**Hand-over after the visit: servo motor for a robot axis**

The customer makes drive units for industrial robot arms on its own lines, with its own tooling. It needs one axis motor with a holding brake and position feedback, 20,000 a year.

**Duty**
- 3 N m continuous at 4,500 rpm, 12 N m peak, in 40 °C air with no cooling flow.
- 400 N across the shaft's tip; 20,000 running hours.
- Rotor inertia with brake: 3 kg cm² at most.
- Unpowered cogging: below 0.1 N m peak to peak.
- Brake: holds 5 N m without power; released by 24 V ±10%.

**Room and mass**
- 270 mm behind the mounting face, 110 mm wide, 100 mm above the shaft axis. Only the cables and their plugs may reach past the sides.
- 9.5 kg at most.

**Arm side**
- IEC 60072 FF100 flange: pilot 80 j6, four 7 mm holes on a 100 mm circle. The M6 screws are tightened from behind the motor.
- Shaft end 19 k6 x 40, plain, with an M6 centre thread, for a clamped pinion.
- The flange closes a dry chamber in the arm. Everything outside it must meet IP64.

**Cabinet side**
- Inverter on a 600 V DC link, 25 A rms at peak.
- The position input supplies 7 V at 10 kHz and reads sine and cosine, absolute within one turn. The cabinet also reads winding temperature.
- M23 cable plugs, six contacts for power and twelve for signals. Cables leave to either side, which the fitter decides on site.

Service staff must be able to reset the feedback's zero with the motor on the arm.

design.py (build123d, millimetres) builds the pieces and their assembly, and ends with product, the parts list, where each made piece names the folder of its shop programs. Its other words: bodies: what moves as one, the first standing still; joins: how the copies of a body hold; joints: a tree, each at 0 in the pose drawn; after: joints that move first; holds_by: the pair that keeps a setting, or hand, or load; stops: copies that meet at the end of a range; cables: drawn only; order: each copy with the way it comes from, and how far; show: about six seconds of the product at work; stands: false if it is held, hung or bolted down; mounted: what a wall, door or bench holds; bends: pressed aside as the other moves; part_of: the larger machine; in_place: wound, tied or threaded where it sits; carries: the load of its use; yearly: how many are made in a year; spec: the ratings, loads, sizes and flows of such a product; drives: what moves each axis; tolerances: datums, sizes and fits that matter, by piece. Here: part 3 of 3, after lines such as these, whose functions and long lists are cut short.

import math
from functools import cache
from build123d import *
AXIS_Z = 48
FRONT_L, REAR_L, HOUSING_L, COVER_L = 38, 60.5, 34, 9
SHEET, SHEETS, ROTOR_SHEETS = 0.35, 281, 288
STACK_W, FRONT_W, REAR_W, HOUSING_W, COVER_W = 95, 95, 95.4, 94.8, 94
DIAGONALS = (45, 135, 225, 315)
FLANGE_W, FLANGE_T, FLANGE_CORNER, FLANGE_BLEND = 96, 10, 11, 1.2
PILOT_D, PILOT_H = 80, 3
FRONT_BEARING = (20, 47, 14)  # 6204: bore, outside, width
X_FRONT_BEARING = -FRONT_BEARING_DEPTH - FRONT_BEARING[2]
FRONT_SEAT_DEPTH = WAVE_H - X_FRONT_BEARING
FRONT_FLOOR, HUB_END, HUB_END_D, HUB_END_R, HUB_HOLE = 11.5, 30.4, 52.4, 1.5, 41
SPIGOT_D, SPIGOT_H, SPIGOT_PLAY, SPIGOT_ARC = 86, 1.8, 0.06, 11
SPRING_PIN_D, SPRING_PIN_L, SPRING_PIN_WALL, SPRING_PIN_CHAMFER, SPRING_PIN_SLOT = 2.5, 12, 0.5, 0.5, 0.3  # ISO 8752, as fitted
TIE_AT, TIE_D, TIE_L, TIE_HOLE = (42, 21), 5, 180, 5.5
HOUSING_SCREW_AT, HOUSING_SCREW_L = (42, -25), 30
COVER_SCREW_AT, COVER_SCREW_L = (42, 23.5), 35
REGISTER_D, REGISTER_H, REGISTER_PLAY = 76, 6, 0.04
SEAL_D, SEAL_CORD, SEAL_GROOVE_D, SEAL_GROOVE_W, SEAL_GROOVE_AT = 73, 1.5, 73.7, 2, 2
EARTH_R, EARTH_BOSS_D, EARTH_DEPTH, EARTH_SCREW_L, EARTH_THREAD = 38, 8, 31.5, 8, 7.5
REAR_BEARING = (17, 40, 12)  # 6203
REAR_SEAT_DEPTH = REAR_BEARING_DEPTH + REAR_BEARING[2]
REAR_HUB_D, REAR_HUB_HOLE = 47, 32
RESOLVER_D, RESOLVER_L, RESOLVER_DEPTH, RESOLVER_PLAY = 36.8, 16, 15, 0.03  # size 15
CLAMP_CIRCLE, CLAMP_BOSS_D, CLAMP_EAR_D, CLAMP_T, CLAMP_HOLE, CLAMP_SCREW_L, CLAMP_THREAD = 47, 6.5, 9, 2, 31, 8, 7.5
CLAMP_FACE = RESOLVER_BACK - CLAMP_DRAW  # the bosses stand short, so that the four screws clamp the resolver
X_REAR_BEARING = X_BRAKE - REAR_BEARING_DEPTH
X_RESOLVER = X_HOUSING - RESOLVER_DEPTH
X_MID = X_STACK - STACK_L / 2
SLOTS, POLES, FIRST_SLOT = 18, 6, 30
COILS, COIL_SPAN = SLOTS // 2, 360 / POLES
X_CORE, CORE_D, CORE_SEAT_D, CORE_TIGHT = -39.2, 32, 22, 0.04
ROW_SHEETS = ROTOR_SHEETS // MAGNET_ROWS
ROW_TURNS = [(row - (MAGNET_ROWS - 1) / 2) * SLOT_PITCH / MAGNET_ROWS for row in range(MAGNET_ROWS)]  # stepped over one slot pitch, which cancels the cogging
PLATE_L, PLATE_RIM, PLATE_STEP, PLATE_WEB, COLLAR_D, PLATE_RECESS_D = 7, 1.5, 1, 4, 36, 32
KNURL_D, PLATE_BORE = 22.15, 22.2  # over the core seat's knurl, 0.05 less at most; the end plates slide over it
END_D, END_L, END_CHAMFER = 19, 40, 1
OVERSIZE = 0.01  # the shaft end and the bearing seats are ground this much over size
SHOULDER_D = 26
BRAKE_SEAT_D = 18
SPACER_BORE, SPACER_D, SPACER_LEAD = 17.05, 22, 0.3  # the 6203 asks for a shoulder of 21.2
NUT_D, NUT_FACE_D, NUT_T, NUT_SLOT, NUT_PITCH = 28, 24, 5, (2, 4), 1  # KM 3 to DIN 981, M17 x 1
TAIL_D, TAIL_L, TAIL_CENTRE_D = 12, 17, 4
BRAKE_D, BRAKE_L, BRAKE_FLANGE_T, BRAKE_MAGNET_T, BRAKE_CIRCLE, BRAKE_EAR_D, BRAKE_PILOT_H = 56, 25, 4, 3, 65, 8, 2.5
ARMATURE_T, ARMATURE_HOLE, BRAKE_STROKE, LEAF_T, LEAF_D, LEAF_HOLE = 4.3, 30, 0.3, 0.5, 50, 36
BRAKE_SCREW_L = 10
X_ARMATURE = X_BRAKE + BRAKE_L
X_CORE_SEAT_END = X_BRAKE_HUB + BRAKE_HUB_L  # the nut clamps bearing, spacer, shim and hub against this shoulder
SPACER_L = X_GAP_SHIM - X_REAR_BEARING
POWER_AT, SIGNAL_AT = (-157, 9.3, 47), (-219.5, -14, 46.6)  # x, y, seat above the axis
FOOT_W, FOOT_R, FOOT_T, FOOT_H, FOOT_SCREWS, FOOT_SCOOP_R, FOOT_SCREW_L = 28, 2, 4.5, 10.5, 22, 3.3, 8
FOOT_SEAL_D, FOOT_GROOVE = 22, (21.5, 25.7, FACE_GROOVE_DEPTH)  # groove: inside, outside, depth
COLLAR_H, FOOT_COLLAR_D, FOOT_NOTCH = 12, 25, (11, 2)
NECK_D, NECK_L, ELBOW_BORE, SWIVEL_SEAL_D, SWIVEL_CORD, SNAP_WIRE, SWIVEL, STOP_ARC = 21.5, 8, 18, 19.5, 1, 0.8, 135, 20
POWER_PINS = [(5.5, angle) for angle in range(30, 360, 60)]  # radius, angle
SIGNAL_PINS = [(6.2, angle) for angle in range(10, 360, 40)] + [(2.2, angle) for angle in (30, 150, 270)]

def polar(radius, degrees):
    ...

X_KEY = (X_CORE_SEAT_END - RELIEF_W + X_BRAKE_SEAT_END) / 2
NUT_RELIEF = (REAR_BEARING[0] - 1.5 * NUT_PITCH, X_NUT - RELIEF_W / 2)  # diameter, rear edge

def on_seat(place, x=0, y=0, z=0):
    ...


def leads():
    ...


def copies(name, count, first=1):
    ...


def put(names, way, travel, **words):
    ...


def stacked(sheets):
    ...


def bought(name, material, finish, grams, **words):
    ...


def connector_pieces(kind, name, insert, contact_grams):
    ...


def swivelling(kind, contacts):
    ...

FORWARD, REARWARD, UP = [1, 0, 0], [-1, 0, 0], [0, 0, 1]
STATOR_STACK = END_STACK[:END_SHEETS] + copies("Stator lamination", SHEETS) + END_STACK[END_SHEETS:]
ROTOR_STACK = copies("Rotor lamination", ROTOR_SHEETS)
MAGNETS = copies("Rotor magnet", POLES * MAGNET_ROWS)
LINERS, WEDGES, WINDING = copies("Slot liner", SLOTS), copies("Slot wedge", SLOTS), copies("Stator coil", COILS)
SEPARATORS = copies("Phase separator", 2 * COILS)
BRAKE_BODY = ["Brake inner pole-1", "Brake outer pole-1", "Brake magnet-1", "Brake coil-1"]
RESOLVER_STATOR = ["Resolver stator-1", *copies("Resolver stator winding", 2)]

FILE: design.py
RESOLVER_ROTOR = ["Resolver rotor-1", *copies("Resolver rotor winding", 2)]
FRONT_BEARING_NAME = "deep-groove ball bearing 6204-2RS C4, 20 x 47 x 14, high-temperature polyurea grease"  # its m5 seat and the warm rotor take up the extra clearance
REAR_BEARING_NAME = "deep-groove ball bearing 6203-2RS C3, 17 x 40 x 12, high-temperature polyurea grease"
BRAKE_NAME = "permanent-magnet brake 5 N m, 24 V 12 W"
TAPE_NAME = "glass-cloth winding tape 15 x 0.13, class H, two layers half lapped"
PLUG_NAME = "keyed and latched wire-to-wire connector, 4 pins, 250 V 5 A, 150 C, with push-in foot"
RESOLVER_NAME = "brushless resolver size 15, 7 V 10 kHz, ratio 0.5"
MIDDLE_SHEET = f"Stator lamination-{SHEETS // 2}"
RATED_TORQUE, PEAK_TORQUE, RATED_RPM = 3, 12, 4500
GENERAL = "ISO 2768-mK"

product = {
    "name": "Robot axis servo motor",
    "yearly": 20000,
    "part_of": "industrial robot arm",

    "pieces": {
        "Front shield": {"folder": "front_shield", "material": "aluminium A380", "finish": "black paint", "inside": "aluminium"},  # flange face, pilot and recess stay bare
        "Rear shield": {"folder": "rear_shield", "material": "aluminium A380", "finish": "black paint"},
        "Resolver housing": {"folder": "resolver_housing", "material": "aluminium A380", "finish": "black paint"},
        "Cover": {"folder": "cover", "material": "aluminium A380", "finish": "black paint"},
        "Stator lamination": {"folder": "stator_lamination", "material": "electrical steel M270-35A", "finish": "black paint"},  # only its rim, on the finished motor
        "End lamination": {"folder": "end_lamination", "material": "steel DC01", "finish": "black paint"},  # it has no teeth and carries only stray flux; painted likewise
        "Slot liner": {"folder": "slot_liner", "material": "PPSU", "finish": "white plastic"},
        "Slot wedge": {"folder": "slot_wedge", "material": "PPSU", "finish": "brown plastic"},
        "Shaft": {"folder": "shaft", "material": "alloy steel 42CrMo4", "finish": "bright steel",
                  "threads": [{"male": True, "d": REAR_BEARING[0], "pitch": NUT_PITCH, "from": [0, 0, X_RESOLVER], "to": [0, 0, NUT_RELIEF[1]]}]},
        "Rotor lamination": {"folder": "rotor_lamination", "material": "electrical steel M270-35A", "finish": "steel"},
        "Rotor end plate": {"folder": "rotor_end_plate", "material": "aluminium 6061-T6", "finish": "aluminium"},
        "Spacer": {"folder": "spacer", "material": "stainless steel 304", "finish": "stainless steel"},  # not magnetic, as it runs in the brake's pole
        "Bandage ring": {"folder": "bandage_ring", "material": "stainless steel 304", "finish": "stainless steel"},
        "Resolver clamp": {"folder": "resolver_clamp", "material": "spring steel", "finish": "blackened spring steel"},
        "Tie screw": {"folder": "tie_screw", "material": "bolt steel 23MnB4", "finish": "blackened steel"},
        "Stator coil": bought("enamelled copper winding wire 1.12 mm, class H, 30 turns a coil", "copper", "copper", 88),
        "Phase separator": bought("aramid insulating paper 0.3, class H, slit 11 wide", "aramid paper", "#e6dcbe plastic", 0.11, flexible=True),
        "Front head tape": bought(TAPE_NAME, "glass cloth", "#d8d2b8 plastic", 7),
        "Rear head tape": bought(TAPE_NAME, "glass cloth", "#d8d2b8 plastic", 7),
        "Spring pin": bought(f"slotted spring pin ISO 8752 {SPRING_PIN_D} x {SPRING_PIN_L}, heavy duty, 4.38 kN", "spring steel", "oiled spring steel", 0.274, flexible=True),
        "Rotor magnet": bought("arc magnet NdFeB N38UH, R19 x R16 x 25, nickel-plated", "NdFeB", "nickel", 8.9),
        "Rotor bandage": bought("glass-fibre banding tape with epoxy", "glass-fibre epoxy", "#8a8a50 plastic", 12),
        "Temperature sensor": bought("temperature sensor KTY84-130, sleeved", "glass", "white plastic", 0.3),
        "Front bearing outer ring": bought(FRONT_BEARING_NAME, "bearing steel 100Cr6", "bright steel", 75),
        "Front bearing inner ring": bought(FRONT_BEARING_NAME, "bearing steel 100Cr6", "bright steel", 29),
        "Front bearing seal": bought(FRONT_BEARING_NAME, "rubber FKM", "black rubber", 1.5),
        "Rear bearing outer ring": bought(REAR_BEARING_NAME, "bearing steel 100Cr6", "bright steel", 45),
        "Rear bearing inner ring": bought(REAR_BEARING_NAME, "bearing steel 100Cr6", "bright steel", 18),
        "Rear bearing seal": bought(REAR_BEARING_NAME, "rubber FKM", "black rubber", 1),
        "Bore circlip": bought("bore circlip DIN 472 47 x 1.75, groove 49.5 x 1.85", "spring steel", "blackened spring steel", 6.5),
        "Wave spring washer": bought("wave spring washer for bearing 6204, 46.5 x 40.5 x 0.5, 120 N", "spring steel", "bright steel", 1.6, flexible=True),
        "Bearing shim": bought("shim ring for a 40 bore, 33 x 39.8 x 0.5, chosen from 0.3 to 0.7", "steel", "bright steel", 1.5),
        "Brake gap shim": bought("shim ring 17 x 24 x 0.5, steel, DIN 988, chosen from 0.2 to 0.8", "steel", "bright steel", 0.9),
        "Parallel key": bought("parallel key DIN6885 A 6 x 6 x 14, steel C45", "steel C45", "bright steel", 3.5),
        "Lock nut, thread lock": bought("slotted lock nut KM 3, DIN 981, M17 x 1", "steel", "bright steel", 13,
                                        threads=[{"male": False, "d": REAR_BEARING[0], "pitch": NUT_PITCH, "from": [0, 0, 0], "to": [0, 0, NUT_T]}]),
        "Brake inner pole": bought(BRAKE_NAME + ", magnet body", "mild steel S235", "zinc steel", 161),
        "Brake outer pole": bought(BRAKE_NAME + ", magnet body", "mild steel S235", "zinc steel", 96),
        "Brake magnet": bought(BRAKE_NAME + ", magnet body", "NdFeB", "nickel", 21),
        "Brake coil": bought(BRAKE_NAME + ", magnet body", "copper", "copper", 71),
        "Brake armature": bought(BRAKE_NAME + ", armature with hub", "mild steel S235", "steel", 58),
        "Brake spring": bought(BRAKE_NAME + ", armature with hub", "spring steel", "blackened spring steel", 3.5, flexible=True),
        "Brake hub": bought(BRAKE_NAME + ", armature with hub", "steel C45", "zinc steel", 96),
        "Resolver stator": bought(RESOLVER_NAME + ", stator", "electrical steel M270-35A", "steel", 55),
        "Resolver stator winding": bought(RESOLVER_NAME + ", stator", "copper", "copper", 6),
        "Resolver rotor": bought(RESOLVER_NAME + ", rotor", "electrical steel M270-35A", "steel", 13),
        "Resolver rotor winding": bought(RESOLVER_NAME + ", rotor", "copper", "copper", 2),
        "Tolerance ring": bought("tolerance ring 12 x 13.5 x 12", "stainless spring steel 301", "stainless steel", 0.8),
        **connector_pieces("Power", "swivelling angled power connector M23, 6 pins, 630 V 30 A, with friction seal", "orange plastic", 0.8),
        **connector_pieces("Signal", "swivelling angled signal connector M23, 12 pins, 160 V 7 A, with friction seal", "green plastic", 0.25),
        "Transport cap": bought("protective cap for M23 connectors", "LDPE", "black plastic", 3),
        "Housing O-ring": {"bought": f"ORING {SEAL_D}x{SEAL_CORD}", "material": "rubber FKM"},
        "Foot O-ring": {"bought": f"ORING {FOOT_SEAL_D}x{SEAL_CORD}", "material": "rubber FKM"},
        "Cover O-ring": bought(f"O-ring 88 x {SEAL_CORD}, 70 Shore A", "rubber FKM", "black rubber", 0.9),
        "Lead bush": bought("silicone sleeve 3 x 5 x 8", "silicone", "white rubber", 0.12),
        "Lead duct": bought("glass-epoxy tube 5 x 4 x 33, class H", "glass-fibre epoxy", "#8a8a50 plastic", 0.4),
        "Inner socket": bought(PLUG_NAME + ", socket", "PA46", "black plastic", 1.4),
        "Inner plug": bought(PLUG_NAME + ", plug", "PA46", "white plastic", 0.9),
        "Housing screw": {"bought": f"ISO4762 M4x{HOUSING_SCREW_L}", "finish": "black paint"},
        "Cover screw": {"bought": f"ISO7045 M4x{COVER_SCREW_L}", "finish": "black paint"},
        "Foot screw, thread lock": {"bought": f"ISO4762 M3x{FOOT_SCREW_L}", "finish": "black paint"},
        "Brake screw, thread lock": {"bought": f"ISO4762 M3x{BRAKE_SCREW_L}"},
        "Clamp screw, thread lock": {"bought": f"ISO4762 M3x{CLAMP_SCREW_L}"},
        "Earth screw": {"bought": f"ISO7045 M4x{EARTH_SCREW_L}"},
        "Lock washer": bought("spring lock washer M4, DIN 127 B, 4.1 x 7.6 x 0.9", "zinc steel", "zinc steel", 0.19),
        "Power lead sleeve": bought("heat-shrink sleeve 12.7, 2 : 1", "polyolefin", "black plastic", 0.15),
        "Signal lead sleeve": bought("heat-shrink sleeve 9.5, 2 : 1", "polyolefin", "black plastic", 0.1),
        "Earth lug": bought("bare ring terminal 2.5 mm2, M4", "copper, tinned", "tin", 1.2),
        "Rating label": bought("self-adhesive rating label 28 x 40", "polyester film", "#b8bcc0 plastic", 0.15),
        "Dot label": bought("self-adhesive dot 20", "polyester film", "#b86a6a plastic", 0.05),
        "Warning label": bought("self-adhesive warning label 30 x 26", "polyester film", "#55585c plastic", 0.1),
    },
    "bodies": {
        "frame": ["Front shield-1"],
        "rotor": ["Shaft-1", *ROTOR_STACK, *MAGNETS, *copies("Rotor end plate", 2), "Rotor bandage-1", *copies("Bandage ring", 2), "Front bearing inner ring-1",
                  "Rear bearing inner ring-1", "Lock nut, thread lock-1", "Spacer-1", "Brake gap shim-1", "Parallel key-1", "Brake hub-1", "Brake spring-1", "Tolerance ring-1", *RESOLVER_ROTOR],
        "armature": ["Brake armature-1"],
        "power elbow": [*swivelling("Power", POWER_PINS), "Transport cap-1"],
        "signal elbow": [*swivelling("Signal", SIGNAL_PINS), "Transport cap-2"],
    },
    "joins": [
        *[[a, b, "weld"] for a, b in zip(STATOR_STACK, STATOR_STACK[1:])],  # one laser seam in the groove makes the sheets one conductor; their varnish and the impregnating resin seal them
        *[[a, b, "glue"] for a, b in zip(ROTOR_STACK, ROTOR_STACK[1:])],  # bonding varnish
        ["Front shield-1", STATOR_STACK[0], "glue"],  # anaerobic flange sealant on both ends of the stack, and under the heads of the tie screws
        ["Rear shield-1", STATOR_STACK[-1], "glue"],
        ["Spring pin-1", "Front shield-1", "press"],  # each also bites into the bare edges of 13 sheets
        ["Spring pin-2", "Rear shield-1", "press"],
        *[[liner, MIDDLE_SHEET, "glue"] for liner in LINERS],  # impregnating resin, as the next three; it bonds each liner to every sheet
        *[[wedge, liner, "glue"] for wedge, liner in zip(WEDGES, LINERS)],
        *[[coil, liner, "glue"] for coil, liner in zip(WINDING, LINERS[::2])],  # and to the liner three slots on
        *[[paper, WINDING[k % COILS], "glue"] for k, paper in enumerate(SEPARATORS)],
        *[[f"{end} head tape-1", coil, "glue"] for end in ("Front", "Rear") for coil in WINDING],
        ["Temperature sensor-1", WINDING[-1], "glue"],
        *[[sheet, "Shaft-1", "press"] for sheet in ROTOR_STACK],
        *[[magnet, ROTOR_STACK[k // POLES * ROW_SHEETS + ROW_SHEETS // 2], "magnet"] for k, magnet in enumerate(MAGNETS)],
        *[[magnet, "Rotor bandage-1", "glue"] for magnet in MAGNETS],  # one epoxy bonds core, tiles and bandage
        *[[f"Rotor end plate-{k}", "Shaft-1", "glue"] for k in (1, 2)],  # centred on the knurl; they carry no torque
        *[["Rotor bandage-1", f"Rotor end plate-{k}", "glue"] for k in (1, 2)],
        *[[f"Bandage ring-{k}", "Rotor bandage-1", "glue"] for k in (1, 2)],  # put on wet, and cured with it
        ["Front bearing inner ring-1", "Shaft-1", "press"],
        ["Rear bearing inner ring-1", "Shaft-1", "press"],
        ["Bore circlip-1", "Front shield-1", "snap"],
        ["Parallel key-1", "Shaft-1", "press"],
        ["Tolerance ring-1", "Shaft-1", "press"],
        ["Resolver rotor-1", "Tolerance ring-1", "press"],
        ["Lead bush-1", "Resolver housing-1", "press"],
        ["Lead duct-1", "Resolver housing-1", "glue"],
        ["Inner socket-1", "Resolver housing-1", "snap"],
        ["Inner plug-1", "Inner socket-1", "press"],  # on its contact springs
        ["Transport cap-1", "Power connector hood-1", "press"],  # the soft caps are about 0.4 tight on the crests of the thread
        ["Transport cap-2", "Signal connector hood-1", "press"],
        ["Rating label-1", "Stator lamination-40", "glue"],  # it sticks to the paint over some 80 sheets
        ["Dot label-1", "Front shield-1", "glue"],
        ["Warning label-1", "Rear shield-1", "glue"],
    ],
    "joints": [
        {"name": "shaft", "type": "hinge", "on": "frame", "moves": "rotor", "at": [0, 0, AXIS_Z], "axis": FORWARD, "after": {"brake": BRAKE_STROKE}},
        {"name": "brake", "type": "slide", "on": "rotor", "moves": "armature", "at": [X_ARMATURE, 0, AXIS_Z], "axis": FORWARD, "range": [0, BRAKE_STROKE],
         "holds_by": ["Brake armature-1", "Brake outer pole-1"]},  # the brake's magnet draws them together
        {"name": "power swivel", "type": "hinge", "on": "frame", "moves": "power elbow", "at": on_seat(POWER_AT, z=COLLAR_H).position, "axis": UP, "range": [-SWIVEL, SWIVEL],
         "after": {"signal swivel": -90}, "holds_by": ["Power swivel seal-1", "Power connector foot-1"]},
        {"name": "signal swivel", "type": "hinge", "on": "frame", "moves": "signal elbow", "at": on_seat(SIGNAL_AT, z=COLLAR_H).position, "axis": UP, "range": [-SWIVEL, SWIVEL],
         "holds_by": ["Signal swivel seal-1", "Signal connector foot-1"]},
    ],
    "stops": [{"joint": f"{kind.lower()} swivel", "at": end, "between": [f"{kind} connector elbow-1", f"{kind} connector foot-1"]} for kind in ("Power", "Signal") for end in (-SWIVEL, SWIVEL)],
    "bends": [["Brake spring-1", "Brake armature-1"]],
    "drives": [{"joint": "shaft", "by": ["Stator coil-1", "Rotor magnet-1"], "rated": RATED_TORQUE, "peak": PEAK_TORQUE, "speed": RATED_RPM * 6, "brake": True}],
    # Supply, all from the robot's cabinet through the two connectors:
    #   U, V, W: inverter on a 600 V DC link, 6.4 A at standstill, 19 A peak; power connector, three 1.5 mm2 leads, three coils in series a phase, star point
    #   protection: the inverter trips on overcurrent, on I2t and on the temperature sensor; the cabinet fuses its own supply and the 24 V
    #   PE: power connector, 1.5 mm2 lead, lug under the earth screw in the rear shield; on to the welded stack by a spring pin, and to the front shield by the other pin and the tie screws
    #   brake: 24 V 0.5 A from the cabinet's brake output, which carries the varistor; power connector, two 0.5 mm2 leads through the duct to the inner plug, and on through the bush; polarity matters
    #   resolver: 7 V 10 kHz 50 mA from the resolver converter, sine and cosine back to it; signal connector, three pairs
    #   temperature sensor: 2 mA from the drive's sensor input; signal connector, one pair to the inner socket, and on through the duct
    #   stop: the cabinet's two safety channels take away both the inverter's pulses and the brake's supply, so the brake closes
    "cables": leads(),
    "order": [
        {"put": ["Front shield-1"]},
        put("Wave spring washer-1", FORWARD, 32),
        put(["Front bearing outer ring-1", "Front bearing inner ring-1", *copies("Front bearing seal", 2)], FORWARD, 30),
        put("Bore circlip-1", FORWARD, 16),
        put("Spring pin-1", REARWARD, 10),
        {"group": "stator", "steps": [
            *stacked(STATOR_STACK),  # pressed to length, welded and painted, with both end faces masked
            put(LINERS, REARWARD, 106),
            put(WEDGES, REARWARD, 106),  # they are drawn in together with the coils
            *[{"put": [coil], "in_place": "wound"} for coil in WINDING],
            put(SEPARATORS[:COILS], FORWARD, 14),
            put(SEPARATORS[COILS:], REARWARD, 14),
            put("Temperature sensor-1", REARWARD, 10),
            *[{"put": [f"{end} head tape-1"], "in_place": "wound"} for end in ("Front", "Rear")],  # then the heads are sized, and the stator is impregnated and surge-tested
        ]},
        put("@stator", REARWARD, 30),
        {"group": "rear shield", "steps": [{"put": ["Rear shield-1"]}, put("Spring pin-2", FORWARD, 10), put("Earth lug-1", FORWARD, 40), put("Lock washer-1", FORWARD, 40), put("Earth screw-1", FORWARD, 48)]},
        put("@rear shield", REARWARD, 30),
        put(copies("Tie screw", 4), REARWARD, TIE_L + 10),  # crosswise, to 4.5 N m
        {"group": "rotor core", "steps": stacked(ROTOR_STACK)},  # a fixture takes each row's sheets by their nubs
        {"group": "bearing housing", "steps": [
            {"put": ["Resolver housing-1"]},
            put("Lead bush-1", FORWARD, 12),
            put(["Rear bearing outer ring-1", "Rear bearing inner ring-1", *copies("Rear bearing seal", 2)], FORWARD, 18),
            put("Bearing shim-1", FORWARD, 6),
            put(BRAKE_BODY, FORWARD, 10),
            put(copies("Brake screw, thread lock", 4), FORWARD, 32),
            put("Lead duct-1", FORWARD, 12),
            put("Housing O-ring-1", FORWARD, 32),
        ]},
        {"group": "rotor", "steps": [
            {"put": ["Shaft-1"]},
            put("Rotor end plate-1", REARWARD, 203),
            put("@rotor core", REARWARD, 196),
            put("Rotor end plate-2", REARWARD, 96),
            *[put(magnet, [0, *polar(1, ROW_TURNS[k // POLES] + k % POLES * 360 / POLES)], 5) for k, magnet in enumerate(MAGNETS)],
            {"put": ["Rotor bandage-1"], "in_place": "wound"},
            put("Bandage ring-1", FORWARD, 78),
            put("Bandage ring-2", REARWARD, 93),
            put("Parallel key-1", UP, 10),
            put(["Brake hub-1", "Brake spring-1", "Brake armature-1"], REARWARD, 88),
            put("Brake gap shim-1", REARWARD, 68),
            put("Spacer-1", REARWARD, 68),
            put("@bearing housing", REARWARD, 68),  # pressed on by the inner ring
            put("Lock nut, thread lock-1", REARWARD, 28),  # to 15 N m; the brake's gap lies open here, and a feeler gauge checks it with the shaft drawn forward, as the wave spring will hold it
            put("Tolerance ring-1", REARWARD, 20),
            put(RESOLVER_ROTOR, REARWARD, 22),  # pressed to its shoulder while the shaft's tip stands on the anvil, so that no bearing takes the force
        ]},
        put("@rotor", REARWARD, 245),  # on a guide, against the magnets' pull, pushed by the shaft's tail with the front inner ring backed; the four leads are drawn through the duct on the last 80
        put(copies("Housing screw", 4), REARWARD, 45),
        {"group": "plug pair", "steps": [{"put": ["Inner socket-1"]}, put("Inner plug-1", [0, 1, 0], 10)]},  # the crimped contacts click into the plug behind the duct
        put("@plug pair", REARWARD, 42),
        put(RESOLVER_STATOR, REARWARD, 22),
        put("Resolver clamp-1", REARWARD, 10),
        # Zeroing: brake open, 2 A of direct current from U to V holds the rotor; the resolver is turned by its notches until sine is zero, and then clamped
        put(copies("Clamp screw, thread lock", 4), REARWARD, 14),
        put(["Power lead sleeve-1", "Signal lead sleeve-1"], UP, 15),  # threaded over the leads and shrunk
        put(copies("Foot O-ring", 2), UP, 10),
        put(["Power connector foot-1", "Signal connector foot-1"], UP, 20),
        put(copies("Foot screw, thread lock", 8), UP, 20),
        put(swivelling("Signal", SIGNAL_PINS), UP, 20),
        put("Transport cap-2", FORWARD, 19),
        put(swivelling("Power", POWER_PINS), UP, 40),
        put("Transport cap-1", FORWARD, 19),
        {"group": "cover", "steps": [{"put": ["Cover-1"]}, put("Cover O-ring-1", FORWARD, 6)]},
        put("@cover", REARWARD, 10),
        put(copies("Cover screw", 2), REARWARD, COVER_SCREW_L + 5),
        put(["Rating label-1", "Dot label-1"], UP, 10),
        put("Warning label-1", [0, 1, 0], 10),
    ],
    "show": [
        {"move": {"signal swivel": -90}, "seconds": 0.7},
        {"move": {"power swivel": 90}, "seconds": 0.7},
        {"move": {"brake": BRAKE_STROKE}, "seconds": 0.3},
        {"move": {"shaft": 1080}, "seconds": 1.8},
        {"move": {"shaft": 0}, "seconds": 1.5},
        {"move": {"brake": 0}, "seconds": 0.3},
        {"move": {"power swivel": 0}, "seconds": 0.5},
        {"move": {"signal swivel": 0}, "seconds": 0.5},
    ],
    "tolerances": {
        "Front shield": {"general": GENERAL, "datums": [[FLANGE_W / 2 - 3, 0, 0], [FRONT_BEARING[1] / 2, 0, X_FRONT_BEARING + 5]], "features": [
            {"at": [PILOT_D / 2, 0, 1], "size": [-0.007, 0.012], "position": 0.02},  # j6, ground on a mandrel in the bearing bore
            {"at": [FRONT_BEARING[1] / 2, 0, X_FRONT_BEARING + 5], "size": "H7", "ra": 0.8},
            {"at": [(FRONT_BEARING[1] + HUB_HOLE) / 4, 0, -FRONT_SEAT_DEPTH], "place": 0.05},
            {"at": [FRONT_W / 2 - 2, 0, -FRONT_L], "place": 0.05},
            {"at": [*polar((SPIGOT_D - SPIGOT_PLAY) / 2, DIAGONALS[0]), -FRONT_L - 1], "size": "h7", "position": 0.04}]},
        "Rear shield": {"general": GENERAL, "datums": [[REAR_W / 2 - 2, 0, 0], [*polar((SPIGOT_D - SPIGOT_PLAY) / 2, DIAGONALS[0]), 1]], "features": [
            {"at": [*polar((SPIGOT_D - SPIGOT_PLAY) / 2, DIAGONALS[0]), 1], "size": "h7"},
            {"at": [REGISTER_D / 2 + 4, 0, -REAR_L], "place": 0.05},
            {"at": [REGISTER_D / 2, 0, 3 - REAR_L], "size": "H7", "position": 0.04, "ra": 1.6}]},
        "Resolver housing": {"general": GENERAL, "datums": [[HOUSING_W / 2 - 3, 0, 0], [(REGISTER_D - REGISTER_PLAY) / 2, 0, 1]], "features": [
            {"at": [(REGISTER_D - REGISTER_PLAY) / 2, 0, 1], "size": "h7"},
            {"at": [REAR_BEARING[1] / 2, 0, 0], "size": "H7", "position": 0.02, "ra": 0.8},
            *[{"at": [radius, 0, z], "place": 0.05} for radius, z in ((BRAKE_D / 2, REGISTER_H), (REAR_HUB_HOLE / 2 + 1, REGISTER_H - REAR_SEAT_DEPTH),
                                                                      (REAR_HUB_HOLE / 2 + 1, -RESOLVER_DEPTH), (REAR_HUB_D / 2 - 2, -CLAMP_FACE))],
            {"at": [(RESOLVER_D + RESOLVER_PLAY) / 2, 0, -RESOLVER_DEPTH - 5], "size": "H7", "position": 0.04}]},
        "Shaft": {"general": GENERAL, "datums": [[CORE_SEAT_D / 2 - 1, 0, X_CORE_SEAT_END], [FRONT_BEARING[0] / 2, 0, X_FRONT_BEARING + 5]], "features": [
            {"at": [END_D / 2, 0, END_L / 2], "size": [0.002 - OVERSIZE, 0.015 - OVERSIZE], "position": 0.02, "ra": 0.8},  # k6
            {"at": [FRONT_BEARING[0] / 2, 0, X_FRONT_BEARING + 5], "size": [0.008 - OVERSIZE, 0.017 - OVERSIZE], "ra": 0.8},  # m5
            {"at": [SHOULDER_D / 2 - 1.5, 0, X_FRONT_BEARING], "place": 0.1},
            {"at": [CORE_SEAT_D / 2, 0, X_MID], "size": "h8", "position": 0.04},  # before the knurl
            {"at": [BRAKE_SEAT_D / 2, 0, X_KEY], "size": [0.001 - OVERSIZE, 0.012 - OVERSIZE], "position": 0.02, "ra": 0.8},  # k6
            {"at": [REAR_BEARING[0] / 2, 0, X_REAR_BEARING - 6], "size": [0.001 - OVERSIZE, 0.012 - OVERSIZE], "position": 0.02, "ra": 0.8},  # k6
            {"at": [TAIL_D / 2 + 1, 0, X_RESOLVER], "place": 0.05},
            {"at": [TAIL_D / 2, 0, X_RESOLVER - TAIL_L / 2], "size": "h9", "position": 0.05}]},
        "Spacer": {"general": GENERAL, "datums": [[(SPACER_BORE + SPACER_D) / 4, 0, 0], [SPACER_BORE / 2, 0, SPACER_L / 2]], "features": [
            {"at": [SPACER_BORE / 2, 0, SPACER_L / 2], "size": "H9"},
            {"at": [(SPACER_BORE + SPACER_D) / 4, 0, SPACER_L], "place": 0.03}]},
        "Rotor end plate": {"general": GENERAL, "datums": [[CORE_D / 2, 0, 0], [PLATE_BORE / 2, 0, PLATE_WEB / 2]], "features": [{"at": [PLATE_BORE / 2, 0, PLATE_WEB / 2], "size": "H8"}]},
    },
    "carries": [{"on": ["Shaft-1"], "newtons": 400}],
    "stands": False,
    "mounted": ["Front shield-1"],
    "spec": {
        "size": [285, 96, 138], "grams": 8220, "volts": 600, "watts": 1410, "ip": 64, "rpm": RATED_RPM,
        "mates": [["Front shield-1", "PCD 100"], ["Shaft-1", "M6"]],
        "loads": [{"joint": "shaft", "newton_metres": PEAK_TORQUE}],
    },
}
